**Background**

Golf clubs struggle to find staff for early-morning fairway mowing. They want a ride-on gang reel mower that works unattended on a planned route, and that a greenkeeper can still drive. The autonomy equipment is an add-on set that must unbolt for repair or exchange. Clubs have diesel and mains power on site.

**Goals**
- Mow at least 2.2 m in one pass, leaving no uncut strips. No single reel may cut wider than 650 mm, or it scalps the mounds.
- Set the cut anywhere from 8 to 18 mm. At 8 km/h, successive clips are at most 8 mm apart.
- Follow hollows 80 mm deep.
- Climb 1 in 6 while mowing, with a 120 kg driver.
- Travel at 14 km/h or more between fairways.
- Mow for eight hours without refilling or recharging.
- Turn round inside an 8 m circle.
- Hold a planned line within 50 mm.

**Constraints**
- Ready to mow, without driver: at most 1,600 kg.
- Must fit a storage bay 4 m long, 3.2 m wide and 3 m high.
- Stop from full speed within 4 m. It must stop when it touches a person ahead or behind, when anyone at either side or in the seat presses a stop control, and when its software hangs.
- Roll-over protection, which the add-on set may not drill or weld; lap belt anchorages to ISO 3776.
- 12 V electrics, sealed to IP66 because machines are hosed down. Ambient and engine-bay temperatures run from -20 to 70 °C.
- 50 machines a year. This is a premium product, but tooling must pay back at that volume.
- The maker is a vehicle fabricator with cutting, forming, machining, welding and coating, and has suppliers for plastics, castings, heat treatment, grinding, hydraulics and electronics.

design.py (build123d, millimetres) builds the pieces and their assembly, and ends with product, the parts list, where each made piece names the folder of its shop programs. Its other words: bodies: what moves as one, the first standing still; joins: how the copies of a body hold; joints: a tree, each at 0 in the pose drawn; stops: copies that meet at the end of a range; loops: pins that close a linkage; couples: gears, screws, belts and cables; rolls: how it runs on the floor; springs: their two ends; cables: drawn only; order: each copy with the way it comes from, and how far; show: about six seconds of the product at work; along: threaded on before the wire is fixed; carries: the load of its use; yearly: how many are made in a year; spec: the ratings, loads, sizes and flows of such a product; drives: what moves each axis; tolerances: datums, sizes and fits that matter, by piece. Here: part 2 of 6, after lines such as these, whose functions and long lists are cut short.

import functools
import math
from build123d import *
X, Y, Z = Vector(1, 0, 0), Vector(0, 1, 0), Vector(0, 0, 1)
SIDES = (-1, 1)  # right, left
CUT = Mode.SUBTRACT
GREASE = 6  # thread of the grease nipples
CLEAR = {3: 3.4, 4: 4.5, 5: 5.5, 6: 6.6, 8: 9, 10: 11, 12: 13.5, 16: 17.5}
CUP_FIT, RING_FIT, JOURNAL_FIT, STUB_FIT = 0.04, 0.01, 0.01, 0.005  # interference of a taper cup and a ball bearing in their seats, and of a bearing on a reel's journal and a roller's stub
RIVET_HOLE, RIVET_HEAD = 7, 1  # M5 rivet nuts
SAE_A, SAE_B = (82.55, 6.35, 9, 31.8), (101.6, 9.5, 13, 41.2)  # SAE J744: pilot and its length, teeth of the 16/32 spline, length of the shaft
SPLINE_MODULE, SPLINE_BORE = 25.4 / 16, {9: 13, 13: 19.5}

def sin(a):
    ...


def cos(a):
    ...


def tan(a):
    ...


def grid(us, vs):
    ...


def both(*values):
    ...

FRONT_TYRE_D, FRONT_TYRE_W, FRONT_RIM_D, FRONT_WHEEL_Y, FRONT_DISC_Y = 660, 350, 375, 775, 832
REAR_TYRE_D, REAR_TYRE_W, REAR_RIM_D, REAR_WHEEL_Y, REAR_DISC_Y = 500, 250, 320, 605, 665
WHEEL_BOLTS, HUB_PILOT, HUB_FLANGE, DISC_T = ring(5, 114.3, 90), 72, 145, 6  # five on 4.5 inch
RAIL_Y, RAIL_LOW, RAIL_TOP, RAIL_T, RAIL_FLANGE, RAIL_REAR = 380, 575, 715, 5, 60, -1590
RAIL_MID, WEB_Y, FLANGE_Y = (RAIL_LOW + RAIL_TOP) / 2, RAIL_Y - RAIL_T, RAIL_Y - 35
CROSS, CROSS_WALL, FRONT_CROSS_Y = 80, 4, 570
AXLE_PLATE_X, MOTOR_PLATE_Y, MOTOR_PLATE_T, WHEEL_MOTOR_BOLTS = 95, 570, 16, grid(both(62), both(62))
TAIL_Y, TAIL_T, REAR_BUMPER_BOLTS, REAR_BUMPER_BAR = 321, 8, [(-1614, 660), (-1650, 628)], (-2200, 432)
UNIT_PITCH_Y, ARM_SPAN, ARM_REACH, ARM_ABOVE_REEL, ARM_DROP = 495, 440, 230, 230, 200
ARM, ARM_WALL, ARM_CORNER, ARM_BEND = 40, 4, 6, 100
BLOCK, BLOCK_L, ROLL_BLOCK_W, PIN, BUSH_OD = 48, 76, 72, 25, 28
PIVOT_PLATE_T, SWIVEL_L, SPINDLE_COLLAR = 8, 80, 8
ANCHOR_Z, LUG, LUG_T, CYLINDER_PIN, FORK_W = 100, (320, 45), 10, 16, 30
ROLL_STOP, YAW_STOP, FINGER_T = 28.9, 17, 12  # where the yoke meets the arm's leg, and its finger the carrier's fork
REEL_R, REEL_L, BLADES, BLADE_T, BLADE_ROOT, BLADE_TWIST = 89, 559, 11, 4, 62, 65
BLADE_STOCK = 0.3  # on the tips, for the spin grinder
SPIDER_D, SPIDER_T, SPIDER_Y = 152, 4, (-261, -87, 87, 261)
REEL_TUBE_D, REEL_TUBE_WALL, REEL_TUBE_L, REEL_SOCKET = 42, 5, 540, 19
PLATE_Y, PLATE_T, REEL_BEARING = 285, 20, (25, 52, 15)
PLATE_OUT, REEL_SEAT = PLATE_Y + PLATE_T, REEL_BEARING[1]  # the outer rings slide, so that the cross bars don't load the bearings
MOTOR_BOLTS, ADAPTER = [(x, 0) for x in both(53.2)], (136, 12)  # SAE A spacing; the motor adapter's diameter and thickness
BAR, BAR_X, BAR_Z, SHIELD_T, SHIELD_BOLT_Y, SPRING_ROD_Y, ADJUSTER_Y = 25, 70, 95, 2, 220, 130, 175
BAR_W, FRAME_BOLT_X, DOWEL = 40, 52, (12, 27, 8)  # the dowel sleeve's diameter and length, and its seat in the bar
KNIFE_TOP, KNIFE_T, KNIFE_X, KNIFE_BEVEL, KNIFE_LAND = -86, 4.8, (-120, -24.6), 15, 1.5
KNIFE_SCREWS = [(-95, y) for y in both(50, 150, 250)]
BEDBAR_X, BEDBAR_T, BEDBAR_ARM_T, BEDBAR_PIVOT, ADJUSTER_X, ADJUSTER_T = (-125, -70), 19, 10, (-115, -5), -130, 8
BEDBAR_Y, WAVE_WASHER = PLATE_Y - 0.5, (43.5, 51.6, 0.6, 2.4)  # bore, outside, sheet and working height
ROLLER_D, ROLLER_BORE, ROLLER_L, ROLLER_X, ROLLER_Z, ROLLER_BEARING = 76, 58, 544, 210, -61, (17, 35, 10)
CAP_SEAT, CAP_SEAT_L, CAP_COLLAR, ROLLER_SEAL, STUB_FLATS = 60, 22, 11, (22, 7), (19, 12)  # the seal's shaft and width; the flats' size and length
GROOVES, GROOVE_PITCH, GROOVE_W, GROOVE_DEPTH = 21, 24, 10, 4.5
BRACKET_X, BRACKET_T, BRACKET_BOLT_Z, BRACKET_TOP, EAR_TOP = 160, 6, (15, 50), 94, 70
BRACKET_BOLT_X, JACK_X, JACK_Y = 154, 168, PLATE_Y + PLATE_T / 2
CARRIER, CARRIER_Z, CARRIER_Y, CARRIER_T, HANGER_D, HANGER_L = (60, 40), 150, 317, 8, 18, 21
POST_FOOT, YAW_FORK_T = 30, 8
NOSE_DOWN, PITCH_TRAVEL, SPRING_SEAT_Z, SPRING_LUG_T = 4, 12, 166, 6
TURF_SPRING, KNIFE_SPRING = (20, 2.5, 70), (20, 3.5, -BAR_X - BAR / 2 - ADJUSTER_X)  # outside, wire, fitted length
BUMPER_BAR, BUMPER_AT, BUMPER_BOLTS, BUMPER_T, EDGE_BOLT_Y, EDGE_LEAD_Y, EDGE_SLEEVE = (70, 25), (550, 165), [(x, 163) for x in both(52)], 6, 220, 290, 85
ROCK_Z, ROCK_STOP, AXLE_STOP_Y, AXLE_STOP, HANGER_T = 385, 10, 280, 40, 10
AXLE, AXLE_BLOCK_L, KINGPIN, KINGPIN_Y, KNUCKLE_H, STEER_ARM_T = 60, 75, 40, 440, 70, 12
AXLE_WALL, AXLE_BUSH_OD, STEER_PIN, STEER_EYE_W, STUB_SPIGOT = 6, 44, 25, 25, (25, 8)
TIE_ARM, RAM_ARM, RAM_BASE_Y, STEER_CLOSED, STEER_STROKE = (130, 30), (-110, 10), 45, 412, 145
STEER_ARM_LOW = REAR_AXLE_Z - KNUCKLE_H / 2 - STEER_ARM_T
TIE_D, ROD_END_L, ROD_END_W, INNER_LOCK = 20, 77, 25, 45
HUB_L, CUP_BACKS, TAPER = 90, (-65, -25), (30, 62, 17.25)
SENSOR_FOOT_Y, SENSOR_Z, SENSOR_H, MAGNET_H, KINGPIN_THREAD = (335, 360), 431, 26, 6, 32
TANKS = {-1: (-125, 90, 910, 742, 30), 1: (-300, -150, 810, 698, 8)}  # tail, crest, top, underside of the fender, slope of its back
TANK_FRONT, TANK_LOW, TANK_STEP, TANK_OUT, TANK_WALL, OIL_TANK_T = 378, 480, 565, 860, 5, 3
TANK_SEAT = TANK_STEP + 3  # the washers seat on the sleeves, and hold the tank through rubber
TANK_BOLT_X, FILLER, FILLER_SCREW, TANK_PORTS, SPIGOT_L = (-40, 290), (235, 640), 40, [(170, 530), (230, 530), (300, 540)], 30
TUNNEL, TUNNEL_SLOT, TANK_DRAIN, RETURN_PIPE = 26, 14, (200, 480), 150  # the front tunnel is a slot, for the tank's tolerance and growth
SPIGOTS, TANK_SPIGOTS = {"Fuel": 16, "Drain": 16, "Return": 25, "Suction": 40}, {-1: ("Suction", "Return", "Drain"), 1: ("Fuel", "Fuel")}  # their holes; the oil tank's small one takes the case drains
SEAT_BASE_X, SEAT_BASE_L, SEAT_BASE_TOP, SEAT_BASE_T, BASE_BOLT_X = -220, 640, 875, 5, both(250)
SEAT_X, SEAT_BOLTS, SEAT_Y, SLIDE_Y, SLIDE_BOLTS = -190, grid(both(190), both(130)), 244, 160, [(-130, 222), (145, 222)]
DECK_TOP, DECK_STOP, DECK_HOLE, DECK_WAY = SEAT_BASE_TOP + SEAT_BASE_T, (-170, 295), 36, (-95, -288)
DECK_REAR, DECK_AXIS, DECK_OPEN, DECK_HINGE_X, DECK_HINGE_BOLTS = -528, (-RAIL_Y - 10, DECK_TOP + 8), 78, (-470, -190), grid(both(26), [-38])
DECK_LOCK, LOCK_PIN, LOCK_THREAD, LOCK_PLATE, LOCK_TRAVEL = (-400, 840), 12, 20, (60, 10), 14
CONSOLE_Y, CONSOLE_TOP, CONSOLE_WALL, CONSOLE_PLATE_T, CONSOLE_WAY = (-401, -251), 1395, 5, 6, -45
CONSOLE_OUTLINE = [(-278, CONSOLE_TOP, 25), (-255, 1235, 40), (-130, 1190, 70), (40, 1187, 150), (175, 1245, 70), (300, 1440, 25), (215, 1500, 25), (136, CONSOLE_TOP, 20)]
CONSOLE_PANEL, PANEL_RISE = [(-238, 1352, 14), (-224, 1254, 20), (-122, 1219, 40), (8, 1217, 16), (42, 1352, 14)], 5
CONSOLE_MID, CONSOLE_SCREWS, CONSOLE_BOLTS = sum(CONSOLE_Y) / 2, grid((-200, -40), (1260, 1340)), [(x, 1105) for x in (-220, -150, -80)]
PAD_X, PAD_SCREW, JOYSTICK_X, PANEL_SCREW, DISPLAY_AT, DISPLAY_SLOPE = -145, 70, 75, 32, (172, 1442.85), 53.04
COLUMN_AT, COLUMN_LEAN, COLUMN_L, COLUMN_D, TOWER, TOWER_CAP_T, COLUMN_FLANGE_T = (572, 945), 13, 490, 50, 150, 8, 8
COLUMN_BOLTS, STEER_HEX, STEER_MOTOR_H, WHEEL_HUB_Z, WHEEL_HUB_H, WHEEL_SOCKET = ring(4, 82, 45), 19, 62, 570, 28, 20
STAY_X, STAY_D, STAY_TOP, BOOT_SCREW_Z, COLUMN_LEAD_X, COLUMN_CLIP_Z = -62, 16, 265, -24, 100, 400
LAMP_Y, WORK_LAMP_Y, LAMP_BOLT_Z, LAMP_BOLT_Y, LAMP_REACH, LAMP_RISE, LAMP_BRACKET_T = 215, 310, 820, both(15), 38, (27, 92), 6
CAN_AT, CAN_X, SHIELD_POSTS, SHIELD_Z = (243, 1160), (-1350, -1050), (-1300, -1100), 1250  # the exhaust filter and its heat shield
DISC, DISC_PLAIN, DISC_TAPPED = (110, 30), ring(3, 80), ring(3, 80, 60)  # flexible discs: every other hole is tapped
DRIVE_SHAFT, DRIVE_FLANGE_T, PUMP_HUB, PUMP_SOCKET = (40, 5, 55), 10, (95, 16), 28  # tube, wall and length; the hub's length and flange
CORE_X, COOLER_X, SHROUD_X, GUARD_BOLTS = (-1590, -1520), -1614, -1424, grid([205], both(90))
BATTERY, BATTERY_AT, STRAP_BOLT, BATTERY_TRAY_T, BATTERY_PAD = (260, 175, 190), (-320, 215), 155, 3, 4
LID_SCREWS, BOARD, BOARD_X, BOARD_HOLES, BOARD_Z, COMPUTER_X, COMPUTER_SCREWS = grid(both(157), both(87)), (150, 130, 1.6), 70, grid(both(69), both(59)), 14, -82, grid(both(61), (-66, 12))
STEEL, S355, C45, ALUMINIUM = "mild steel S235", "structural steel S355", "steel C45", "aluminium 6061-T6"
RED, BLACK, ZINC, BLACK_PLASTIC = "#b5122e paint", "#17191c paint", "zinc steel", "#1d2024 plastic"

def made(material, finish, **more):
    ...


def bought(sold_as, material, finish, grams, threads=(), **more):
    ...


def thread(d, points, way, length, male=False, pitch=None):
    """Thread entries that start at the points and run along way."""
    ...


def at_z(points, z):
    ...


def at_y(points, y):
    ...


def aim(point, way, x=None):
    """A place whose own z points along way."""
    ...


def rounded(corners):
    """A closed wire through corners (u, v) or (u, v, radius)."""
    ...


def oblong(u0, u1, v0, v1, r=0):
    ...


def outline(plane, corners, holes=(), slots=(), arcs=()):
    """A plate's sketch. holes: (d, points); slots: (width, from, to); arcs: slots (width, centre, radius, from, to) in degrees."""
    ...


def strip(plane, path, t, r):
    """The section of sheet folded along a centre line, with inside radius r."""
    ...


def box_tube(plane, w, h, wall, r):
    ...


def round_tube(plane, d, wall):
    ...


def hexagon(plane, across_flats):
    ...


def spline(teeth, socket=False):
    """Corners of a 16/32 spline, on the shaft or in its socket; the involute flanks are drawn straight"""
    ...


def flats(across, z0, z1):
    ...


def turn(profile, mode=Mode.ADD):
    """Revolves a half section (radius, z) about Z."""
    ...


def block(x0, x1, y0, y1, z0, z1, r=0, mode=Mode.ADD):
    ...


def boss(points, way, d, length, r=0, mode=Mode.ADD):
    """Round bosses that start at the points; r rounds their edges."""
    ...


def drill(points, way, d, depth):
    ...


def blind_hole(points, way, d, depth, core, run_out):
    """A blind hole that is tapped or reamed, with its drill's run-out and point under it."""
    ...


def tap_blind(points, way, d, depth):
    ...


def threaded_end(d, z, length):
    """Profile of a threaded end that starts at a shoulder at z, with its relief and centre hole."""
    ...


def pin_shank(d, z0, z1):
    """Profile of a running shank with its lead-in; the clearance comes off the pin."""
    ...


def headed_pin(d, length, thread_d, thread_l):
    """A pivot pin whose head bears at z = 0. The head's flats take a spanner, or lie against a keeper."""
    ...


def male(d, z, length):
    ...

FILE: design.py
# Tanks over the front wheels

@functools.cache
def tank_body(side, wall):
    """A tank as a solid, wall inside its skin: a block beside the wheel and a fender over it."""
    (x0, crest, top, step_z, slope), x1, step_y, w = TANKS[side], TANK_FRONT, TANK_STEP, wall
    with BuildPart() as tank:
        side_view = [(x0 + w, TANK_LOW + w, 62 - w), (x1 - w, TANK_LOW + w, 62 - w), (x1 - w, top - w, 75 - w), (crest + w * tan(slope / 2), top - w, 300 - w), (x0 + w, top - (crest - x0 - w) * tan(slope) - w / cos(slope), 62 - w)]
        extrude(outline(Plane.XZ.offset(-RAIL_Y - w), side_view), TANK_OUT - RAIL_Y - 2 * w, dir=Y)
        if side > 0:  # only the moulded tank is rounded here; the steel one has its welded seams
            fillet(tank.edges().group_by(Axis.Y)[-1], 58 - w)
            fillet(tank.edges().group_by(Axis.Y)[0], 14 - w)
        extrude(outline(Plane.YZ, [(step_y - w, 0), (1000, 0), (1000, step_z + w), (step_y - w, step_z + w, 25 + w)]), 600, both=True, mode=CUT)
        if side > 0:
            wheel_room = [f for f in tank.faces().filter_by(GeomType.PLANE) if abs(f.center().Y - step_y + w) < 0.01 and f.center().Z < step_z + w or abs(f.center().Z - step_z - w) < 0.01 and f.center().Y > step_y]
            fillet([e for f in wheel_room for e in f.edges() if e.length > 5 and (e.center() - Vector((x0 + x1) / 2, step_y, step_z)).length > 45], 12 - w)
        with BuildSketch(Plane.XZ.offset(1 - RAIL_Y)):  # bolt tunnels
            with Locations((TANK_BOLT_X[0], RAIL_MID)):
                Circle(TUNNEL / 2 + w)
            with Locations((TANK_BOLT_X[1], RAIL_MID)):
                SlotCenterToCenter(TUNNEL_SLOT, TUNNEL + 2 * w)
        extrude(amount=RAIL_Y - step_y - 2, mode=CUT)
        if side > 0:
            mouths = [e for e in tank.edges() if e.bounding_box().size.Y < 0.01 and any(math.dist((e.center().X, e.center().Z), (x, RAIL_MID)) < TUNNEL + w for x in TANK_BOLT_X)]
            fillet(mouths, 8 - w)
    return tank.part if side > 0 else tank.part.mirror(Plane.XZ)


def tank_shell(side):
    top, (x, y) = TANKS[side][2], FILLER
    with BuildPart() as shell:
        add(tank_body(side, 0))
        add(tank_body(side, TANK_WALL if side > 0 else OIL_TANK_T), mode=CUT)
        drill([(x, side * y, top)], -Z, 50, 10)
        drill([(x + dx, side * y, top) for dx in both(FILLER_SCREW)], -Z, RIVET_HOLE, 10)
        for port, kind in zip(at_y(TANK_PORTS, side * RAIL_Y), TANK_SPIGOTS[side]):
            drill([port], Y * side, SPIGOTS[kind], 10)
        drill([(TANK_DRAIN[0], side * TANK_DRAIN[1], TANK_LOW)], Z, SPIGOTS["Return"], 10)
    return shell.part


@made("HDPE", BLACK_PLASTIC)
def make_fuel_tank():
    return tank_shell(1)


@made(STEEL, BLACK)
def make_oil_tank():  # folded sheet and two bolt tubes, welded and drawn as one; hot oil would soften HDPE
    return tank_shell(-1)


@made(STEEL, ZINC)
def make_tank_sleeve():
    with BuildPart() as sleeve:
        extrude(round_tube(Plane.XY, 25, 5), TANK_SEAT - RAIL_Y)
    return sleeve.part


@made(STEEL, BLACK)
def make_tank_washer():
    with BuildPart() as washer:
        extrude(round_tube(Plane.XY, 60, (60 - CLEAR[12]) / 2), 4)
    return washer.part


# Seat base, console and steering column

def seat_base(holes):
    """A side of the seat's base; holes: (d, points) in its web, from the middle of its foot."""
    t, h, y = SEAT_BASE_T, SEAT_BASE_TOP - RAIL_TOP, FLANGE_Y - RAIL_Y
    with BuildPart() as side:
        extrude(strip(Plane.YZ, [(-58, t / 2), (-t / 2, t / 2), (-t / 2, h - t / 2), (-58, h - t / 2)], t, 5), SEAT_BASE_L / 2, both=True)
        drill([(x, y, 0) for x in BASE_BOLT_X], Z, CLEAR[8], t)
        drill([(x, y, h) for x in BASE_BOLT_X], -Z, 22, t)  # way for the driver
        drill(at_y(holes[1], 0), -Y, holes[0], t)
    return side.part


HINGE_BOLTS = [(x + dx, DECK_AXIS[1] + dz) for x in DECK_HINGE_X for dx, dz in DECK_HINGE_BOLTS]


@made(STEEL, BLACK)
def make_seat_base_side():  # right, with the deck's hinges
    return seat_base((CLEAR[8], [(SEAT_BASE_X - x, z - RAIL_TOP) for x, z in HINGE_BOLTS]))


@made(STEEL, BLACK)
def make_seat_base_lock_side():  # left
    return seat_base((LOCK_PIN + 1.5, [(DECK_LOCK[0] - SEAT_BASE_X, DECK_LOCK[1] - RAIL_TOP)]))


LOCK_Y = RAIL_Y + 2


@made(STEEL, BLACK)
def make_seat_deck():  # it tips up with the seat, and opens the bay of battery, fuses, valves and pumps
    t, front, lock = SEAT_BASE_T, SEAT_BASE_L / 2 + 7, DECK_LOCK[0] - SEAT_BASE_X
    with BuildPart() as deck:
        extrude(strip(Plane.XZ, [(DECK_REAR - SEAT_BASE_X, t / 2), (front, t / 2), (front, RAIL_TOP + 6 - SEAT_BASE_TOP)], t, 5), RAIL_Y - 2, both=True)
        block(lock - LOCK_PLATE[0] / 2, lock + LOCK_PLATE[0] / 2, RAIL_Y - 2, LOCK_Y + LOCK_PLATE[1] + 4, 0, t)
        heel = RAIL_TOP - SEAT_BASE_TOP
        extrude(outline(Plane.YZ.offset(front), [(RAIL_Y, -5), (RAIL_Y - 26, heel), (RAIL_Y, heel)]), t, both=True, mode=CUT)  # it swings past the fuel tank
        drill([(SEAT_X - SEAT_BASE_X + x, y, 0) for x, y in SEAT_BOLTS], Z, CLEAR[8], t)
        drill([(DECK_STOP[0] - SEAT_BASE_X, DECK_STOP[1], 0)], Z, 22.3, t)
        drill([(DECK_WAY[0] - SEAT_BASE_X, DECK_WAY[1], 0)], Z, DECK_HOLE, t)
    return deck.part


@made(STEEL, BLACK)
def make_deck_lock_plate():
    half, top = LOCK_PLATE[0] / 2, SEAT_BASE_TOP - DECK_LOCK[1]
    with BuildPart() as plate:
        extrude(outline(Plane.XY, [(-half, -25, 20), (half, -25, 20), (half, top), (-half, top)], [(LOCK_THREAD, [(0, 0)])]), LOCK_PLATE[1], dir=Z)
    return plate.part


@functools.cache
def console_body(wall=0):
    """The console as a solid, wall inside its skin, with the raised panel of its outer side."""
    half, slope = (CONSOLE_Y[1] - CONSOLE_Y[0]) / 2, 30
    with BuildPart() as console:
        extrude(outline(Plane.XZ, CONSOLE_OUTLINE), half, both=True)
        fillet(console.edges().group_by(Axis.Y)[0] + console.edges().group_by(Axis.Y)[-1], 18)
        if wall:
            offset(amount=-wall)
        with BuildSketch(Plane.XZ.offset(half - wall)):
            add(Face(rounded(CONSOLE_PANEL)))
            if wall:
                offset(amount=-wall * tan(45 - slope / 2))
        extrude(amount=PANEL_RISE, taper=slope)
        fillet(console.edges().group_by(Axis.Y)[0], 7 - wall)
    return console.part


DISPLAY = Pos(DISPLAY_AT[0], 0, DISPLAY_AT[1]) * Rot(0, -DISPLAY_SLOPE, 0)


@made("HDPE", BLACK_PLASTIC)
def make_console():
    half = (CONSOLE_Y[1] - CONSOLE_Y[0]) / 2
    with BuildPart() as console:
        add(console_body())
        add(console_body(CONSOLE_WALL), mode=CUT)
        drill(at_y(CONSOLE_SCREWS, half), -Y, RIVET_HOLE, 8)
        drill([(x, 0, CONSOLE_TOP) for x in (PAD_X - PAD_SCREW, PAD_X + PAD_SCREW)] + [(JOYSTICK_X, y, CONSOLE_TOP) for y in both(PANEL_SCREW)], -Z, RIVET_HOLE, 8)
        drill([(DISPLAY * Pos(0, y, 0)).position for y in both(PANEL_SCREW + 14)], -Plane(DISPLAY).z_dir, RIVET_HOLE, 8)
        drill([(JOYSTICK_X, 0, CONSOLE_TOP)], -Z, 20, 8)
        drill([DISPLAY.position], -Plane(DISPLAY).z_dir, 20, 8)
        drill([(CONSOLE_WAY, 0, 1180)], Z, 25, 20)  # the harness leaves here
    return console.part


@made(STEEL, BLACK)
def make_console_plate():
    with BuildPart() as plate:
        extrude(outline(Plane.XZ, [(-245, 1080, 15), (-55, 1080, 15), (-15, 1200, 40), (-15, 1365, 15), (-225, 1365, 15), (-245, 1200, 40)], [(CLEAR[5], CONSOLE_SCREWS), (CLEAR[8], CONSOLE_BOLTS)]), CONSOLE_PLATE_T / 2, both=True)
    return plate.part


@made(STEEL, BLACK)
def make_column_foot():
    with BuildPart() as foot:
        extrude(outline(Plane.XY, oblong(STAY_X - 12, 50, -50, 50, 10), [(30, [(0, 0)]), (CLEAR[10], COLUMN_BOLTS)]), COLUMN_FLANGE_T, dir=Z)
    return foot.part


@made(STEEL, BLACK)
def make_column_tube():
    with BuildPart() as tube:
        extrude(round_tube(Plane.XY, COLUMN_D, 3), COLUMN_L - 2 * COLUMN_FLANGE_T)
    return tube.part


@made(STEEL, BLACK)
def make_column_flange():
    with BuildPart() as flange:
        extrude(outline(Plane.XY, oblong(-48, 48, -48, 48, 14), [(30, [(0, 0)]), (CLEAR[10], COLUMN_BOLTS)]), COLUMN_FLANGE_T, dir=Z)
    return flange.part


@made(STEEL, BLACK)
def make_column_stay():
    with BuildPart() as stay:
        with BuildLine():
            FilletPolyline((STAY_X, 0, COLUMN_FLANGE_T), (STAY_X, 0, STAY_TOP), (-COLUMN_D / 2, 0, STAY_TOP), radius=STAY_D * 1.5)
        with BuildSketch(Plane((STAY_X, 0, COLUMN_FLANGE_T))):
            Circle(STAY_D / 2)
        sweep()
    return stay.part


@made(C45, ZINC)
def make_steering_shaft():
    top = WHEEL_HUB_Z + WHEEL_SOCKET
    with BuildPart() as shaft:
        extrude(hexagon(Plane.XY.offset(-35), STEER_HEX), top + 35)
        tap_blind([(0, 0, top)], -Z, 10, 22)
    return shaft.part


@made("PA12", BLACK_PLASTIC)
def make_column_boot():
    half, wall = TOWER / 2, 3
    with BuildPart() as boot:
        for grow, mode in ((wall, Mode.ADD), (0, CUT)):
            side_view = [(-half - wall + grow, -38 - wall + grow), (half + 0.5 + grow, -38 - wall + grow), (half + 0.5 + grow, 20, 12 + grow), (half - 8 + grow, 85 + grow, 8 + grow), (-half - wall + grow, 85 + grow)]
            extrude(outline(Plane.XZ, side_view), half + grow, both=True, mode=mode)
        extrude(outline(Plane.XY, [(-90, -27), (27, -27, 26), (27, 27, 26), (-90, 27)]), 100, dir=Z, mode=CUT)
        drill([(0, -TOWER, BOOT_SCREW_Z)], Y, CLEAR[6], 2 * TOWER)
    return boot.part


def lamp_bracket(rise):
    """An angle on the platform's nose; its shelf stands rise over the bolts."""
    t = LAMP_BRACKET_T
    with BuildPart() as bracket:
        extrude(strip(Plane.XZ, [(t / 2, -14), (t / 2, rise - t / 2), (LAMP_REACH + 18, rise - t / 2)], t, 8), 27, both=True)
        drill([(0, y, 0) for y in LAMP_BOLT_Y], X, CLEAR[6], t)
        drill([(LAMP_REACH, 0, rise)], -Z, CLEAR[10], t)
    return bracket.part


@made(STEEL, RED)
def make_headlamp_bracket():
    return lamp_bracket(LAMP_RISE[0])


@made(STEEL, BLACK)
def make_work_lamp_bracket():
    return lamp_bracket(LAMP_RISE[1])


# Front hubs, rear axle and steering

HUB_DRAW, HUB_THREAD, HUB_WASHER = 4, (30, 2, 46), (31, 66, 8)  # the hub stands proud of the shaft's shoulder; M30 x 2 and its length
FRONT_HUB_L, MOTOR_SHAFT_D, HUB_NOSE, HUB_KEY = 65, 45, 8, (12, 24)  # the key's width, and its groove's bottom from the axis


def cone(z):
    """Radius of the wheel motor's 1:10 taper, z from the hub's inner face."""
    return (MOTOR_SHAFT_D - z / 10) / 2


@made(C45, "blackened steel")
def make_front_hub():
    pilot = HUB_PILOT / 2
    with BuildPart() as hub:
        turn([(cone(0), -FRONT_HUB_L), (38, -FRONT_HUB_L), (39, 1 - FRONT_HUB_L), (39, -22), (45, -16), (HUB_FLANGE / 2, -16), (HUB_FLANGE / 2, 0), (pilot, 0), (pilot, HUB_NOSE - 1), (pilot - 1, HUB_NOSE), (cone(FRONT_HUB_L + HUB_NOSE), HUB_NOSE)])
        block(0, HUB_KEY[1], *both(HUB_KEY[0] / 2), -FRONT_HUB_L, HUB_NOSE, mode=CUT)  # keyway along the axis, as DIN 1448
        drill(at_z(WHEEL_BOLTS, 0), -Z, 12, 16)
    return hub.part


@made(C45, "blackened steel")
def make_rear_hub():
    seat, pilot, (inner, outer) = (TAPER[1] - CUP_FIT) / 2, HUB_PILOT / 2, CUP_BACKS
    with BuildPart() as hub:
        turn([(seat + 0.6, -HUB_L), (40, -HUB_L), (41, 1 - HUB_L), (41, -22), (47, -16), (HUB_FLANGE / 2, -16), (HUB_FLANGE / 2, 0), (pilot, 0), (pilot, 19), (pilot - 1, 20), (seat + 0.6, 20), (seat, 19.4), (seat, outer), (27, outer), (27, inner), (seat, inner), (seat, 0.6 - HUB_L)])
        drill(at_z(WHEEL_BOLTS, 0), -Z, 12, 16)
    return hub.part


SPACER_Z = (CUP_BACKS[0] - 1.5, CUP_BACKS[1] + 1.5)


@made(S355, "bright steel")
def make_hub_spacer():  # faced to give the two cones 0.05 of end play under the tight nut
    with BuildPart() as spacer:
        turn([(TAPER[0] / 2 + 0.1, SPACER_Z[0]), (19.5, SPACER_Z[0]), (19.5, SPACER_Z[1]), (TAPER[0] / 2 + 0.1, SPACER_Z[1])])
    return spacer.part


@made(S355, BLACK)
def make_axle_beam():
    with BuildPart() as beam:
        extrude(box_tube(Plane.XZ, AXLE, AXLE, AXLE_WALL, 9), KINGPIN_Y - AXLE / 2, both=True)
        drill([(0, y, AXLE / 2) for y in SENSOR_FOOT_Y], -Z, 6, AXLE_WALL)
    return beam.part


@made(STEEL, BLACK)
def make_axle_block():
    with BuildPart() as bearing:
        Box(AXLE, AXLE, AXLE_BLOCK_L)
        Hole(AXLE_BUSH_OD / 2)
        drill([(AXLE / 2, 0, 0)], -X, GREASE, AXLE / 2)
    return bearing.part


@made(S355, BLACK)
def make_cylinder_post():
    with BuildPart() as post:
        extrude(box_tube(Plane.XY, AXLE, AXLE, AXLE_WALL, 9), ROCK_Z - 1.5 * AXLE - STEER_ARM_LOW - STEER_ARM_T)
    return post.part


@made(S355, BLACK)
def make_cylinder_lug():
    with BuildPart() as lug:
        extrude(outline(Plane.XY, [(38, -38, 8), (38, 40, 8), (-38, 40, 30), (RAM_ARM[0] - 26, 26, 22), (RAM_ARM[0] - 26, -24, 22), (-75, -26, 60), (-38, -38, 30)], [(STEER_PIN + 0.1, [(RAM_ARM[0], 0)])]), STEER_ARM_T, dir=Z)
    return lug.part


@made(S355, BLACK)
def make_knuckle():
    with BuildPart() as knuckle:
        Box(AXLE, AXLE, KNUCKLE_H)
        Hole(KINGPIN / 2 + 0.05)
        drill([(0, AXLE / 2, 0)], -Y, STUB_SPIGOT[0], AXLE / 2)
    return knuckle.part


@made(S355, BLACK)
def make_steering_arm():
    (xf, yf), (xr, yr) = TIE_ARM, RAM_ARM
    with BuildPart() as arm:
        corners = [(xf + 22, yf - 22, 18), (xf + 22, yf + 22, 18), (30, 38, 40), (-40, 38, 40), (xr - 26, yr + 24, 22), (xr - 26, yr - 25, 22), (-35, -30, 30), (40, -30, 30)]
        extrude(outline(Plane.XY, corners, [(TIE_D + 0.1, [TIE_ARM]), (STEER_PIN + 0.1, [RAM_ARM])]), STEER_ARM_T / 2, both=True)
    return arm.part


KINGPIN_L = KNUCKLE_H + AXLE_BLOCK_L + 5


@made(S355, "bright steel", threads=male(20, KINGPIN_L, KINGPIN_THREAD))
def make_kingpin():
    with BuildPart() as pin:
        turn([(0, 0), (KINGPIN / 2 - 1, 0), *pin_shank(KINGPIN, 1, KINGPIN_L), *threaded_end(20, KINGPIN_L, KINGPIN_THREAD)])
        tap_blind([(0, 0, KINGPIN_L + KINGPIN_THREAD)], -Z, 6, 12)  # for the encoder's magnet
    return pin.part


STUB_ROOT, STUB_SHOULDER, STUB_END = KINGPIN_Y + AXLE / 2 - REAR_DISC_Y, CUP_BACKS[0] - TAPER[2], CUP_BACKS[1] + TAPER[2]


@made(S355, "bright steel", threads=male(20, STUB_END - 0.5, 30))
def make_stub_axle():
    spigot, end = STUB_SPIGOT[0] / 2 - 0.04, STUB_ROOT - STUB_SPIGOT[1]
    with BuildPart() as stub:
        turn([(0, end), (spigot - 0.6, end), (spigot, end + 0.6), (spigot, STUB_ROOT), (20, STUB_ROOT), (20, STUB_SHOULDER - 1), (19, STUB_SHOULDER), (15, STUB_SHOULDER), (15, STUB_END - 1.1), (14.4, STUB_END - 0.5), *threaded_end(20, STUB_END - 0.5, 30)])
    return stub.part


@made(C45, ZINC, threads=male(20, CROSS + 2 * HANGER_T, 32))
def make_axle_pin():
    return headed_pin(KINGPIN, CROSS + 2 * HANGER_T, 20, 32)


STEER_PIN_L = STEER_ARM_T + STEER_EYE_W + 1


@made(S355, "bright steel", threads=male(20, STEER_PIN_L, 30))
def make_steering_pin():
    with BuildPart() as pin:
        turn([(0, 0), (STEER_PIN / 2 - 1, 0), *pin_shank(STEER_PIN, 1, STEER_PIN_L), *threaded_end(20, STEER_PIN_L, 30)])
    return pin.part


TIE_ROD_L = 2 * (KINGPIN_Y - TIE_ARM[1] - ROD_END_L + 28)


@made(S355, ZINC, threads=thread(TIE_D, [(0, 0, 0)], Z, 50, True) + thread(TIE_D, [(0, 0, TIE_ROD_L)], -Z, 50, True))
def make_tie_rod():
    with BuildPart() as rod:
        boss([(0, 0, 0)], Z, TIE_D, TIE_ROD_L)
    return rod.part


@made(STEEL, BLACK)
def make_sensor_bracket():
    low, top = ROCK_Z - AXLE / 2, SENSOR_Z
    with BuildPart() as bracket:
        extrude(strip(Plane.YZ, [(SENSOR_FOOT_Y[0] - 12, low + 1.5), (385, low + 1.5), (385, top + 1.5), (KINGPIN_Y + 18, top + 1.5)], 3, 3), 22, both=True)
        drill([(0, y, low) for y in SENSOR_FOOT_Y] + [(x, KINGPIN_Y, top) for x in both(12)], Z, CLEAR[6], 3)
    return bracket.part


# Engine bay

@made(S355, BLACK)
def make_drive_tube():
    d, wall, length = DRIVE_SHAFT
    with BuildPart() as tube:
        extrude(round_tube(Plane.XY, d, wall), length)
    return tube.part


@made(S355, BLACK)
def make_drive_flange():  # three arms, between the heads of the disc's other bolts
    arm = [(54, -14, 13), (54, 14, 13), (12, 21, 15)]
    with BuildPart() as flange:
        corners = [(u * cos(a) - v * sin(a), u * sin(a) + v * cos(a), r) for a in (60, 180, 300) for u, v, r in arm]
        extrude(outline(Plane.XY, corners, [(CLEAR[10], DISC_TAPPED)]), DRIVE_FLANGE_T, dir=Z)
    return flange.part


@made(C45, "blackened steel")
def make_pump_hub():  # takes the SAE B spline of 13 teeth
    (end, flange), bore = PUMP_HUB, SPLINE_BORE[SAE_B[2]] / 2
    with BuildPart() as hub:
        turn([(bore, 0), (52, 0), (52, flange), (26, flange), (22, flange + 4), (22, end - 1), (21, end), (bore, end)])
        extrude(outline(Plane.XY.offset(end), spline(SAE_B[2], socket=True)), PUMP_SOCKET, dir=-Z, mode=CUT)
        drill(at_z(DISC_PLAIN, 0), Z, 10, flange)
    return hub.part


@made("aluminium 5052-H32", "aluminium")
def make_heat_shield():  # bright sheet between the exhaust filter and the hood, with the fan's air on both sides
    (y, z), t = CAN_AT, SHIELD_T
    top = SHIELD_Z + t / 2
    with BuildPart() as shield:
        extrude(strip(Plane.YZ.offset(CAN_X[0] - 15), [(y - 78, top - 35), (y - 43, top), (y + 40, top), (y + 94, top - 54), (y + 94, z - 65)], t, 3), CAN_X[1] - CAN_X[0] + 30, dir=X)
        drill([(x, y, SHIELD_Z) for x in SHIELD_POSTS], Z, CLEAR[8], t)
    return shield.part


@made(STEEL, BLACK)
def make_fan_guard():  # one half
    slots = [(8, (0, 0), r, a + math.degrees(10 / r), a + 90 - math.degrees(10 / r)) for r in range(56, 187, 13) for a in (-90, 0)]
    with BuildPart() as guard:
        extrude(outline(Plane.XY, [(0.5, -200), (222, -200, 100), (222, 200, 100), (0.5, 200)], [(84, [(0, 0)]), (CLEAR[6], GUARD_BOLTS)], arcs=slots), 2, dir=Z)
    return guard.part


@made(STEEL, ZINC)
def make_battery_tray():
    t, y = BATTERY_TRAY_T, BATTERY[1] / 2 + 0.3 + BATTERY_TRAY_T / 2
    with BuildPart() as tray:
        extrude(strip(Plane.YZ, [(-y, 30), (-y, t / 2), (y, t / 2), (y, 30)], t, 3), STRAP_BOLT + 14, both=True)
        drill([(x, 0, 0) for x in both(STRAP_BOLT)], Z, CLEAR[8], t)
    return tray.part


@made(STEEL, ZINC)
def make_battery_strap():
    x, top = BATTERY[0] / 2 + 1.8, BATTERY[2] + BATTERY_PAD + 1.5
    with BuildPart() as strap:
        extrude(strip(Plane.XZ, [(-STRAP_BOLT - 14, 1.5), (-x, 1.5), (-x, top), (x, top), (x, 1.5), (STRAP_BOLT + 14, 1.5)], 3, 3), 20, both=True)
        drill([(x, 0, 0) for x in both(STRAP_BOLT)], Z, CLEAR[8], 3)
    return strap.part


@made("FR4", "green")
def make_controller_board():
    with BuildPart() as board:
        extrude(outline(Plane.XY, oblong(*both(BOARD[0] / 2, BOARD[1] / 2)), [(3.2, BOARD_HOLES)]), BOARD[2], dir=Z)
    return board.part


# Lift arms, yokes and carriers

LEG_Y = ARM_SPAN - ROLL_BLOCK_W / 2 - ARM / 2
SPINDLE_SHOULDER = ARM_REACH - BLOCK / 2 - SPINDLE_COLLAR
POST_SHOULDER = ARM_ABOVE_REEL - SWIVEL_L / 2 + 0.5


@made(S355, BLACK)
def make_lift_arm():
    with BuildPart() as arm:
        with BuildLine():
            FilletPolyline((0, BLOCK / 2, 0), (0, LEG_Y, 0), (ARM_REACH + BLOCK / 2, LEG_Y, 0), radius=ARM_BEND)
        sweep(box_tube(Plane.XZ.offset(-BLOCK / 2), ARM, ARM, ARM_WALL, ARM_CORNER))
    return arm.part


@made(STEEL, BLACK)
def make_pivot_block():
    with BuildPart() as bearing:
        Box(BLOCK, BLOCK, BLOCK_L)
        Hole(BUSH_OD / 2)
        drill([(0, -BLOCK / 2, 0)], Y, GREASE, BLOCK / 2)
    return bearing.part


@made(STEEL, BLACK)
def make_roll_block():
    with BuildPart() as bearing:
        Box(ROLL_BLOCK_W, BLOCK, BLOCK_L)
        Hole(BUSH_OD / 2)
        drill([(0, BLOCK / 2, 0)], -Y, GREASE, BLOCK / 2)
    return bearing.part


@made(S355, BLACK)
def make_lift_lug():
    y, z = LUG
    with BuildPart() as lug:
        extrude(outline(Plane.YZ, [(y - 32, ARM / 2), (y + 22, ARM / 2), (y + 18, z + 18, 17), (y - 18, z + 18, 17)], [(CYLINDER_PIN + 0.1, [LUG])]), LUG_T / 2, both=True)
    return lug.part


@made(C45, ZINC, threads=male(20, CROSS + 2 * PIVOT_PLATE_T, 30))
def make_pivot_pin():
    return headed_pin(PIN, CROSS + 2 * PIVOT_PLATE_T, 20, 30)


@made(C45, ZINC, threads=male(12, CROSS + 2 * PIVOT_PLATE_T, 19))
def make_anchor_pin():
    return headed_pin(CYLINDER_PIN, CROSS + 2 * PIVOT_PLATE_T, 12, 19)


@made(C45, ZINC, threads=male(12, FORK_W, 19))
def make_fork_pin():
    return headed_pin(CYLINDER_PIN, FORK_W, 12, 19)


@made(S355, "bright steel", threads=male(20, SWIVEL_L, 32))
def make_roll_spindle():
    with BuildPart() as spindle:
        turn([(0, -SPINDLE_COLLAR), (19, -SPINDLE_COLLAR), (19, 0), *pin_shank(PIN, 0, SWIVEL_L), *threaded_end(20, SWIVEL_L, 32)])
    return spindle.part


@made(S355, "bright steel", threads=male(20, SWIVEL_L, 32))
def make_yaw_post():
    (low, high), r = (CARRIER_Z - POST_SHOULDER + z for z in both(CARRIER[1] / 2)), POST_FOOT / 2 - 0.1  # its foot is welded into both walls of the tube
    with BuildPart() as post:
        turn([(0, low), (r - 1, low), (r, low + 1), (r, high), (19, high), (19, 0), *pin_shank(PIN, 0, SWIVEL_L), *threaded_end(20, SWIVEL_L, 32)])
    return post.part


@made(S355, BLACK)
def make_carrier_tube():
    with BuildPart() as tube:
        extrude(box_tube(Plane.XZ, *CARRIER, 4, 6), CARRIER_Y, both=True)
        drill([(0, 0, CARRIER[1])], -Z, POST_FOOT, 2 * CARRIER[1])
        drill([(0, 250, 0)], -Z, 6.6, CARRIER[1])  # vent and drain
    return tube.part


@made(STEEL, BLACK)
def make_carrier_plate():
    pivot = (-BAR_X, BAR_Z)
    corners = [(-94, 72, 15), (-52, 72, 10), (-40, 86, 10), (40, 86, 10), (62, 62, 10), (96, 62, 15), (96, 130, 20), (66, 182, 12), (-66, 182, 12), (-94, 125, 20)]
    with BuildPart() as plate:
        extrude(outline(Plane.XZ, corners, [(HANGER_D + 0.3, [pivot]), (8, BUMPER_BOLTS)], arcs=[(HANGER_D + 0.3, pivot, 2 * BAR_X, -NOSE_DOWN, PITCH_TRAVEL - NOSE_DOWN)]), CARRIER_T / 2, both=True)
    return plate.part


@made(S355, BLACK)
def make_yaw_finger():  # on the yoke, from the swivel's middle
    low = CARRIER_Z - ARM_ABOVE_REEL
    with BuildPart() as finger:
        extrude(outline(Plane.XZ, [(BLOCK / 2, 32), (48, 32, 20), (88, -30, 20), (88, low + 2, 5), (60, low + 2, 5), (60, -54, 15), (BLOCK / 2, -34)]), FINGER_T / 2, both=True)
    return finger.part


@made(S355, BLACK)
def make_yaw_fork():
    inner, outer = (Vector(r, FINGER_T / 2).rotate(Axis.Z, YAW_STOP) for r in (50, 94))
    half = [(inner.X, inner.Y, 4), (outer.X, outer.Y, 3), (outer.X - 8, 58, 12), (CARRIER[0] / 2, 66)]
    with BuildPart() as fork:
        extrude(outline(Plane.XY, half + [(x, -y, *r) for x, y, *r in half[::-1]]), YAW_FORK_T, dir=Z)
    return fork.part


NOSE_DOWN_AT = Pos(-BAR_X, 0, BAR_Z) * Rot(0, NOSE_DOWN, 0) * Pos(BAR_X, 0, -BAR_Z)  # the unit as it hangs in its carrier

LUG_ROOT = -BAR_X + (CARRIER[0] / 2 + BAR_X - (SPRING_SEAT_Z - BAR_Z - SPRING_LUG_T) * sin(NOSE_DOWN)) / cos(NOSE_DOWN)


@made(STEEL, BLACK)
def make_spring_lug():
    with BuildPart() as lug:
        extrude(outline(Plane.XY, [(LUG_ROOT, -22), (BAR_X + 28, -22, 15), (BAR_X + 28, 22, 15), (LUG_ROOT, 22)], slots=[(CLEAR[10], (BAR_X - 14, 0), (BAR_X + 1, 0))]), SPRING_LUG_T, dir=-Z)
    return lug.part


@made("free-cutting steel 11SMnPb30", ZINC)
def make_hanger_bush():
    r = HANGER_D / 2 - 0.025
    with BuildPart() as bush:
        turn([(5.25, 0), (r - 0.6, 0), (r, 0.6), (r, HANGER_L), (15, HANGER_L), (15, HANGER_L + 3), (5.25, HANGER_L + 3)])
    return bush.part


def coil(outside, wire, length):
    with BuildPart() as spring:
        extrude(round_tube(Plane.XY, outside, wire), length)
    return spring.part


@made("spring steel", ZINC)
def make_turf_spring():
    return coil(*TURF_SPRING)


@made("spring steel", ZINC)
def make_knife_spring():
    return coil(*KNIFE_SPRING)


@made(STEEL, BLACK)
def make_front_bumper_arm():
    x, z = BUMPER_AT
    with BuildPart() as arm:
        extrude(outline(Plane.XZ, [(-72, 138, 8), (130, 138, 100), (400, 122, 60), (x + 33, z - 18, 5), (x + 33, z + 18, 5), (-72, 196, 8)], [(CLEAR[8], BUMPER_BOLTS)]), BUMPER_T / 2, both=True)
    return arm.part


@made(STEEL, BLACK)
def make_rear_bumper_arm():
    x, z = REAR_BUMPER_BAR
    corners = [(-1594, 680, 10), (-1672, 680, 15), (-1692, 520, 60), (-1790, 478, 100), (x + 30, z + 30, 10), (x - 33, z + 18, 5), (x - 33, z - 18, 5), (x + 30, z - 36, 10), (-1770, 420, 100), (-1632, 490, 80), (-1594, 610, 20)]
    with BuildPart() as arm:
        extrude(outline(Plane.XZ, corners, [(CLEAR[8], REAR_BUMPER_BOLTS)]), BUMPER_T / 2, both=True)
    return arm.part


@made(STEEL, BLACK)
def make_bumper_bar():
    with BuildPart() as bar:
        extrude(box_tube(Plane.XZ, *BUMPER_BAR, 2, 4), CARRIER_Y + CARRIER_T, both=True)
        drill([(0, y, 0) for y in both(EDGE_BOLT_Y)], X, CLEAR[6], BUMPER_BAR[0])
        drill([(0, y, 0) for y in both(EDGE_BOLT_Y)], -X, 16, BUMPER_BAR[0])  # way for the driver
        drill([(-BUMPER_BAR[0], EDGE_LEAD_Y, 0)], X, 11, 2 * BUMPER_BAR[0])  # the edge's lead
    return bar.part


# Cutting unit

def twisted(r0, r1, t0, t1, length):
    """A radial strip that winds about Z with the blades' lead."""
    section = Wire.make_polygon([(r0, t0), (r1, t0), (r1, t1), (r0, t1)])
    return Solid.make_loft([Location((0, 0, k / 6 * length), (0, 0, k / 6 * length / REEL_L * BLADE_TWIST)) * section for k in range(-3, 4)])


@made(C45, "#2b2b2e paint")
def make_reel_blade():
    """The hardened reel is spin-ground whole, on its journals, until all blades run true within 0.03; the adjusters then set the knife up to it."""
    with BuildPart() as blade:
        add(twisted(BLADE_ROOT, REEL_R + 1, -BLADE_T / 2, BLADE_T / 2, REEL_L))
        Cylinder(REEL_R + BLADE_STOCK, 2 * REEL_L, mode=Mode.INTERSECT)
    return blade.part


@made(STEEL, "#2b2b2e paint")
def make_reel_spider():
    with BuildPart() as spider:
        with BuildSketch():
            Circle(SPIDER_D / 2)
            Circle(REEL_TUBE_D / 2 + 0.15, mode=CUT)
            with PolarLocations(BLADE_ROOT + 9.8, BLADES):
                Rectangle(20, BLADE_T + 1, mode=CUT)
        extrude(amount=SPIDER_T / 2, both=True)
    return spider.part


@made(S355, "#2b2b2e paint")
def make_reel_tube():
    with BuildPart() as tube:
        extrude(round_tube(Plane.XY, REEL_TUBE_D, REEL_TUBE_WALL), REEL_TUBE_L / 2, both=True)
    return tube.part


@made(S355, "bright steel")
def make_reel_journal():  # takes the SAE A spline of 9 teeth
    bore = SPLINE_BORE[SAE_A[2]] / 2
    plug, root, seat, end = REEL_TUBE_D / 2 - REEL_TUBE_WALL - 0.15, REEL_TUBE_L / 2, (REEL_BEARING[0] + JOURNAL_FIT) / 2, PLATE_Y + REEL_BEARING[2] + 1
    with BuildPart() as journal:
        turn([(bore, root - 20), (plug - 1, root - 20), (plug, root - 19), (plug, root), (19, root), (19, root + 6), (16, root + 6), (16, PLATE_Y), (seat, PLATE_Y), (seat, end - 0.8), (seat - 0.8, end), (bore, end)])
        extrude(outline(Plane.XY.offset(end), spline(SAE_A[2], socket=True)), REEL_SOCKET, dir=-Z, mode=CUT)
    return journal.part


@made(ALUMINIUM, RED)
def make_side_plate():
    half = [(60, -84, 45), (105, -28, 40), (180, -4, 12), (180, EAR_TOP, 6), (128, EAR_TOP, 12), (96, 116, 20)]
    holes = [(REEL_SEAT, [(0, 0)]), (10, MOTOR_BOLTS), (CLEAR[10], grid(both(BAR_X), [BAR_Z])), (DOWEL[0], grid(both(FRAME_BOLT_X), [BAR_Z])), (HANGER_D, [BEDBAR_PIVOT]), (8, grid(both(BRACKET_BOLT_X), BRACKET_BOLT_Z))]
    with BuildPart() as plate:
        extrude(outline(Plane.XY, half + [(-x, *rest) for x, *rest in half[::-1]], holes, [(22, (-30, 78), (30, 78)), (22, (98, 42), (118, 16))]), PLATE_T / 2, both=True)
        tap_blind([(x, EAR_TOP, 0) for x in both(JACK_X)], -Y, 6, 24)  # the height screws
    return plate.part


@made(STEEL, RED)
def make_cross_bar():
    """Its origin is on the hanger's bolt; the frame's own bolt and dowel lie nearer the reel."""
    outer, frame = BAR / 2, FRAME_BOLT_X - BAR_X
    with BuildPart() as bar:
        block(outer - BAR_W, outer, *both(PLATE_Y, BAR / 2))
        drill([(0, y, BAR / 2) for y in both(SHIELD_BOLT_Y)], -Z, 6, BAR)
        drill([(0, y, BAR / 2) for y in both(SPRING_ROD_Y)], -Z, 10, BAR)
        tap_blind([(outer, y, 0) for y in both(ADJUSTER_Y)], -X, 10, 22)
        for side in SIDES:
            tap_blind([(0, side * PLATE_Y, 0)], Y * -side, 10, 22)
            tap_blind([(frame, side * PLATE_Y, 0)], Y * -side, 8, 26)
            blind_hole([(frame, side * PLATE_Y, 0)], Y * -side, DOWEL[0], DOWEL[2] + 0.5, DOWEL[0] - 0.3, 0)
    return bar.part


@made(STEEL, RED)
def make_grass_shield():
    z = BAR_Z + BAR / 2 + SHIELD_T / 2
    with BuildPart() as shield:
        extrude(strip(Plane.XZ, [(-BAR_X - BAR / 2, z), (BAR_X + 20, z), (BAR_X + 55, z - 45)], SHIELD_T, 2), PLATE_Y - 2, both=True)
        drill(at_z(grid(both(BAR_X), both(SHIELD_BOLT_Y)), z + 2), -Z, CLEAR[6], 4)
        drill(at_z(grid([BAR_X], both(SPRING_ROD_Y)), z + 2), -Z, CLEAR[10], 4)
    return shield.part


@made(STEEL, BLACK)
def make_bedbar():
    with BuildPart() as bar:
        block(*BEDBAR_X, *both(BEDBAR_Y - BEDBAR_ARM_T), KNIFE_TOP, KNIFE_TOP + BEDBAR_T)
        drill(at_z(KNIFE_SCREWS, KNIFE_TOP), Z, 6, BEDBAR_T)
    return bar.part


@made(STEEL, BLACK)
def make_bedbar_arm():
    corners = [(-132, KNIFE_TOP + 1, 5), (-66, KNIFE_TOP + 1), (-70, KNIFE_TOP + BEDBAR_T + 3, 10), (-97, -20, 30), (-97, 25, 30), (-112, BAR_Z + 17, 5), (ADJUSTER_X, BAR_Z + 17), (ADJUSTER_X, 40, 50), (-134, 0, 50)]
    with BuildPart() as arm:
        extrude(outline(Plane.XZ, corners, [(10, [BEDBAR_PIVOT])]), BEDBAR_ARM_T / 2, both=True)
    return arm.part


@made(STEEL, BLACK)
def make_adjuster_bar():
    with BuildPart() as bar:
        Box(ADJUSTER_T, 2 * PLATE_Y - 4, 30)
        drill([(ADJUSTER_T / 2, y, 0) for y in both(ADJUSTER_Y)], -X, CLEAR[10], ADJUSTER_T)
    return bar.part


@made(C45, "blackened steel")
def make_bedknife():
    (heel, edge), low = KNIFE_X, KNIFE_TOP - KNIFE_T
    with BuildPart() as knife:
        extrude(outline(Plane.XZ, [(heel, low), (edge - (KNIFE_T - KNIFE_LAND) / tan(KNIFE_BEVEL), low), (edge, KNIFE_TOP - KNIFE_LAND), (edge, KNIFE_TOP), (heel, KNIFE_TOP)]), REEL_L / 2, both=True)
        with Locations(*[aim(p, -Z) for p in at_z(KNIFE_SCREWS, low)]):
            CounterSinkHole(CLEAR[6] / 2, 13.6 / 2, KNIFE_T, 90)
    return knife.part


@made(STEEL, ZINC)
def make_roller_bracket():
    """Front left and rear right; its inner face lies at y = 0."""
    t, x = BRACKET_T, BRACKET_X
    leg = [(x - 18, BRACKET_TOP + 5), (x - 18, -25, 20), (ROLLER_X - 14, ROLLER_Z - 19, 12), (ROLLER_X + 19, ROLLER_Z - 19, 15), (ROLLER_X + 19, ROLLER_Z + 14, 12), (x + 18, -8, 25), (x + 18, BRACKET_TOP + 5)]
    with BuildPart() as bracket:
        extrude(strip(Plane.YZ.offset(x - 20), [(t / 2, ROLLER_Z - 25), (t / 2, BRACKET_TOP - t / 2), (-24, BRACKET_TOP - t / 2)], t, 6), 100, dir=X)
        slots = [(CLEAR[8], (BRACKET_BOLT_X, z - 7.5), (BRACKET_BOLT_X, z + 7.5)) for z in BRACKET_BOLT_Z]
        extrude(outline(Plane.XZ, leg, [(CLEAR[10], [(ROLLER_X, ROLLER_Z)])], slots), 40, both=True, mode=Mode.INTERSECT)
        drill([(JACK_X, JACK_Y - PLATE_OUT, BRACKET_TOP)], -Z, CLEAR[6], t)
    return bracket.part


@made(STEEL, ZINC)
def make_mirrored_roller_bracket():
    with BuildPart() as bracket:
        add(mirror(make_roller_bracket(), Plane.XZ, mode=Mode.PRIVATE))
    return bracket.part


def roller_profile():
    """Half section of a roller's tube, bored for a cap at each end."""
    end, seat = ROLLER_L / 2, CAP_SEAT / 2
    half = [(ROLLER_D / 2, end), (seat + 0.5, end), (seat, end - 0.5), (seat, end - CAP_SEAT_L), (ROLLER_BORE / 2, end - CAP_SEAT_L - 1)]
    return half + [(r, -z) for r, z in half[::-1]]


@made(ALUMINIUM, "#2a2c2e anodised aluminium")
def make_front_roller():
    with BuildPart() as roller:
        turn(roller_profile())
        with BuildSketch(Plane.XZ):
            with Locations((ROLLER_D / 2, 0)):
                with GridLocations(1, GROOVE_PITCH, 1, GROOVES):
                    Rectangle(2 * GROOVE_DEPTH, GROOVE_W)
        revolve(axis=Axis.Z, mode=CUT)
    return roller.part


@made(ALUMINIUM, "#2a2c2e anodised aluminium")
def make_rear_roller():
    with BuildPart() as roller:
        turn(roller_profile())
    return roller.part


ROLLER_SEAT = 8  # depth of the bearing's shoulder under the tube's end


@made(ALUMINIUM, "aluminium")
def make_roller_cap():
    plug, seat = CAP_SEAT / 2 + 0.048, (ROLLER_BEARING[1] - RING_FIT) / 2
    with BuildPart() as cap:
        turn([(14, -20), (plug - 1, -20), (plug, -18), (plug, 0), (ROLLER_D / 2 - 1, 0), (ROLLER_D / 2 - 1, CAP_COLLAR - 1.5), (ROLLER_D / 2 - 2.5, CAP_COLLAR), (seat + 0.5, CAP_COLLAR), (seat, CAP_COLLAR - 0.5), (seat, -ROLLER_SEAT), (14, -ROLLER_SEAT)])
    return cap.part


@made("stainless steel 303", "stainless steel")
def make_roller_stub():
    r, shoulder, end = (ROLLER_BEARING[0] + STUB_FIT) / 2, ROLLER_BEARING[2] - ROLLER_SEAT, PLATE_OUT - ROLLER_L / 2
    land = ROLLER_SEAL[0] / 2
    with BuildPart() as stub:
        turn([(0, -ROLLER_SEAT - 1), (r - 0.6, -ROLLER_SEAT - 1), (r, -ROLLER_SEAT - 0.4), (r, shoulder), (land, shoulder), (land, end - 0.5), (land - 0.5, end), (0, end)])
        flats(STUB_FLATS[0], end - STUB_FLATS[1], end)
        tap_blind([(0, 0, end)], -Z, 10, 18)
    return stub.part


WEIGHT_T, MOTOR_FLANGE_T = 40, 14


@made(STEEL, BLACK)
def make_counterweight():
    pilot, deep = REEL_BEARING[1] / 2 - 0.05, PLATE_T - REEL_BEARING[2] - WAVE_WASHER[3]
    with BuildPart() as weight:
        turn([(0, 0), (21, 0), (21, -deep), (pilot - 0.6, -deep), (pilot, 0.6 - deep), (pilot, 0), (65, 0), (65, WEIGHT_T - 2), (63, WEIGHT_T), (0, WEIGHT_T)])
        drill(at_z(MOTOR_BOLTS, 0), Z, CLEAR[10], WEIGHT_T)
    return weight.part


@made(ALUMINIUM, "aluminium")
def make_motor_adapter():  # centres the motor's SAE A pilot on the bearing's seat, and stops the outer ring
    (d, t), pilot, deep, recess = ADAPTER, REEL_BEARING[1] / 2 - 0.05, PLATE_T - REEL_BEARING[2], SAE_A[0] / 2 + 0.03
    with BuildPart() as adapter:
        turn([(21, -deep), (pilot - 0.6, -deep), (pilot, 0.6 - deep), (pilot, 0), (d / 2, 0), (d / 2, t - 2), (d / 2 - 2, t), (recess + 0.5, t), (recess, t - 0.5), (recess, t - 7), (21, t - 7)])
        drill(at_z(MOTOR_BOLTS, 0), Z, CLEAR[10], t)
    return adapter.part


# Bought: wheels and their motors

def tyre(d, w, rim_d, blocks):
    r, flange, bead, tread = d / 2, rim_d / 2, w / 2 - 26, 0.3 * w
    ribs = [(r - deep, z * w + e) for z in (0.22, 0.075) for e, deep in ((3.5, 0), (3.5, 9), (-3.5, 9), (-3.5, 0))]
    half = [(flange - 18, bead), (flange + 1, bead), (flange + 3, bead + 12), ((flange + r) / 2, w / 2 + 3, 60), (r - 10, w / 2 - 6, 32), (r, tread), *ribs]
    with BuildPart() as part:
        turn([*half, *((c[0], -c[1], *c[2:]) for c in half[::-1])])
        for side in SIDES:
            notch = [(u, side * v) for u, v in ((r + 5, 0.22 * w), (r - 7, 0.22 * w), (r - 14, w / 2 - 40), (0.7 * r + 0.3 * flange, w / 2 + 8), (r + 5, w / 2 + 8))]
            cutter = extrude(outline(Plane.XZ, notch), 4.5, both=True, mode=Mode.PRIVATE)
            add([Rot(0, 0, 360 * (k + 0.4 + side / 4) / blocks) * cutter.solid() for k in range(blocks)], mode=CUT, clean=False)  # turf tread
    return part.part


def rim(d, tyre_w, disc):
    r, bead = d / 2, tyre_w / 2 - 26
    well = r - 22
    with BuildPart() as part:
        turn([(r - 18, -bead), (r, -bead), (r, -bead - 10, 4), (well, -bead - 5, 6), (well, disc - 14), (well - 30, disc - 14), (well - 42, disc), (HUB_PILOT / 2 + 0.2, disc), (HUB_PILOT / 2 + 0.2, disc + DISC_T),
              (well - 38, disc + DISC_T, 8), (well - 27, disc - 7, 8), (well - 12, disc - 7, 6), (well, bead + 5, 8), (r, bead + 10, 4), (r, bead), (r - 18, bead)])
        drill(at_z(WHEEL_BOLTS, disc), Z, CLEAR[12], DISC_T)
        boss([(0, well - 2, bead - 22)], Vector(0, -0.6, 1), 10, 36, 2)  # valve
    return part.part


FRONT_WHEEL, REAR_WHEEL = "turf wheel 26 x 14, tubeless tyre on a five-bolt steel rim", "turf wheel 20 x 10, tubeless tyre on a five-bolt steel rim"


@bought(FRONT_WHEEL, "rubber", "black rubber", 15500)
def make_front_tyre():
    return tyre(FRONT_TYRE_D, FRONT_TYRE_W, FRONT_RIM_D, 44)


@bought(FRONT_WHEEL, "steel", "#e4e9ec paint", 9500)
def make_front_rim():
    return rim(FRONT_RIM_D, FRONT_TYRE_W, FRONT_DISC_Y - FRONT_WHEEL_Y)


@bought(REAR_WHEEL, "rubber", "black rubber", 7500)
def make_rear_tyre():
    return tyre(REAR_TYRE_D, REAR_TYRE_W, REAR_RIM_D, 36)


@bought(REAR_WHEEL, "steel", "#e4e9ec paint", 5000)
def make_rear_rim():
    return rim(REAR_RIM_D, REAR_TYRE_W, REAR_DISC_Y - REAR_WHEEL_Y)


WHEEL_MOTOR = "hydraulic orbital wheel motor 400 cm3, 1100 N m at 200 bar, tapered shaft, with spring-applied brake 1300 N m and speed encoder"
HUB_SEAT, WHEEL_MOTOR_FLANGE = FRONT_DISC_Y - MOTOR_PLATE_Y - MOTOR_PLATE_T - FRONT_HUB_L, 18


@bought(WHEEL_MOTOR, "cast iron", BLACK, 22000)
def make_wheel_motor():
    with BuildPart() as motor:
        turn([(0, -160), (55, -160, 6), (62.5, -135), (62.5, 0), (70, 0), (70, 110, 8), (48, 125), (48, HUB_SEAT - 4, 4), (22.55, HUB_SEAT - 4), (22.55, 20), (0, 20)])
        extrude(outline(Plane.XY, oblong(-80, 80, -80, 80, 16), [(CLEAR[12], WHEEL_MOTOR_BOLTS)]), WHEEL_MOTOR_FLANGE, dir=Z)
        boss([(x, 0, -160) for x in both(28)], -Z, 28, 16)
    return motor.part


SHAFT_SHOULDER = HUB_SEAT + FRONT_HUB_L + HUB_NOSE - HUB_DRAW


@bought(WHEEL_MOTOR, "steel", "bright steel", 2500, thread(HUB_THREAD[0], [(0, 0, SHAFT_SHOULDER)], Z, HUB_THREAD[2], True, HUB_THREAD[1]))
def make_wheel_motor_shaft():
    end, (d, _, length) = SHAFT_SHOULDER, HUB_THREAD
    with BuildPart() as shaft:
        turn([(0, 20.2), (cone(0), 20.2), (cone(0), HUB_SEAT), (cone(end - HUB_SEAT), end), (d / 2, end), (d / 2, end + length), (0, end + length)])
        block(0, HUB_KEY[1] - 0.3, *both(HUB_KEY[0] / 2 - 0.01), HUB_SEAT + 6, end - 3)
    return shaft.part


@bought("all-metal prevailing-torque nut M30 x 2, class 10", "steel", "blackened steel", 230, thread(HUB_THREAD[0], [(0, 0, 0)], Z, 30, pitch=HUB_THREAD[1]))
def make_hub_nut():  # 500 N m draws the taper with 90 kN, which holds the brake's 1300 N m without the key
    with BuildPart() as nut:
        extrude(hexagon(Plane.XY, 46), 24)
        boss([(0, 0, 0)], Z, 42, 30)
        Hole(HUB_THREAD[0] / 2)
    return nut.part


@bought("heavy washer 31 x 66 x 8, hardened", "steel", "blackened steel", 167)
def make_hub_washer():
    with BuildPart() as washer:
        extrude(round_tube(Plane.XY, HUB_WASHER[1], (HUB_WASHER[1] - HUB_WASHER[0]) / 2), HUB_WASHER[2])
    return washer.part


# Bought: bearings, bushes, seals, ball ends

def bearing_ring(size, outer):
    """One ring of a sealed bearing; the balls are drawn as a ridge of the inner ring in the outer ring's raceway."""
    bore, outside, width = size
    r = (bore + outside) / 4 + 0.02 * outer
    ridge, half = (outside - bore) / 8, width / 4 + 0.02 * outer
    seat = outside / 2 if outer else bore / 2
    with BuildPart() as part:
        turn([(seat, 0), (r, 0), (r, width / 2 - half), (r + ridge, width / 2 - half), (r + ridge, width / 2 + half), (r, width / 2 + half), (r, width), (seat, width)])
    return part.part


REEL_BALLS, ROLLER_BALLS = "sealed ball bearing 6205-2RS, 25 x 52 x 15", "sealed ball bearing 6003-2RS C4, 17 x 35 x 10"


@bought(REEL_BALLS, "bearing steel 100Cr6", "ground steel", 62)
def make_reel_bearing_inner_ring():
    return bearing_ring(REEL_BEARING, outer=False)


@bought(REEL_BALLS, "bearing steel 100Cr6", "ground steel", 66)
def make_reel_bearing_outer_ring():
    return bearing_ring(REEL_BEARING, outer=True)


@bought("wave spring washer for bearing 6205, 51.6 x 43.5 x 0.6, 100 N", "spring steel", "bright steel", 2.85, flexible=True)
def make_wave_washer():  # holds the reel against the motor's adapter
    *diameters, t, high = WAVE_WASHER
    rims = [Edge.make_spline([(d / 2 * cos(a), d / 2 * sin(a), (high - t) / 2 * (1 + cos(3 * a))) for a in range(0, 360, 10)], periodic=True) for d in diameters]
    with BuildPart() as washer:
        extrude(Face.make_surface_from_curves(*rims), t, dir=Z)
    return washer.part


@bought(ROLLER_BALLS, "bearing steel 100Cr6", "ground steel", 19)
def make_roller_bearing_inner_ring():
    return bearing_ring(ROLLER_BEARING, outer=False)


@bought(ROLLER_BALLS, "bearing steel 100Cr6", "ground steel", 20)
def make_roller_bearing_outer_ring():
    return bearing_ring(ROLLER_BEARING, outer=True)


@bought("tapered wheel bearing, cup and cone, bore 30, outside 62, 17.25 wide", "bearing steel 100Cr6", "ground steel", 78)
def make_hub_bearing_outer_ring():
    with BuildPart() as cup:
        turn([(25, 0), (TAPER[1] / 2, 0), (TAPER[1] / 2, 14), (28.5, 14)])
    return cup.part


@bought("tapered wheel bearing, cup and cone, bore 30, outside 62, 17.25 wide", "bearing steel 100Cr6", "ground steel", 152)
def make_hub_bearing_inner_ring():
    with BuildPart() as cone:
        turn([(TAPER[0] / 2, 1.5), (25.33, 1.5), (28.2, 13), (21, TAPER[2]), (TAPER[0] / 2, TAPER[2])])
    return cone.part


@bought("rotary shaft seal 40 x 62 x 7, type A, nbr", "rubber", "black rubber", 27)
def make_hub_seal():
    with BuildPart() as seal:
        turn([(21, 0), (31.12, 0), (31.12, 6), (30.7, 7), (29, 7), (29, 2), (23, 2), (23, 6), (20.2, 6), (19.6, 5), (20.2, 4)])  # drawn free: the lip and the outside are squeezed
    return seal.part


@bought("rotary shaft seal 22 x 35 x 7, type A, nbr", "rubber", "black rubber", 7)
def make_roller_seal():  # its lip faces the turf, and it is packed with grease
    shaft, (outside, wide) = ROLLER_SEAL[0] / 2, (ROLLER_BEARING[1] / 2 + 0.1, ROLLER_SEAL[1])
    with BuildPart() as seal:
        turn([(shaft + 0.8, 0), (outside - 0.4, 0), (outside, 1), (outside, wide), (outside - 1.8, wide), (outside - 1.8, 2), (shaft + 2.4, 2), (shaft + 2.4, 6), (shaft + 0.2, 6), (shaft - 0.35, 5), (shaft + 0.2, 4)])
    return seal.part
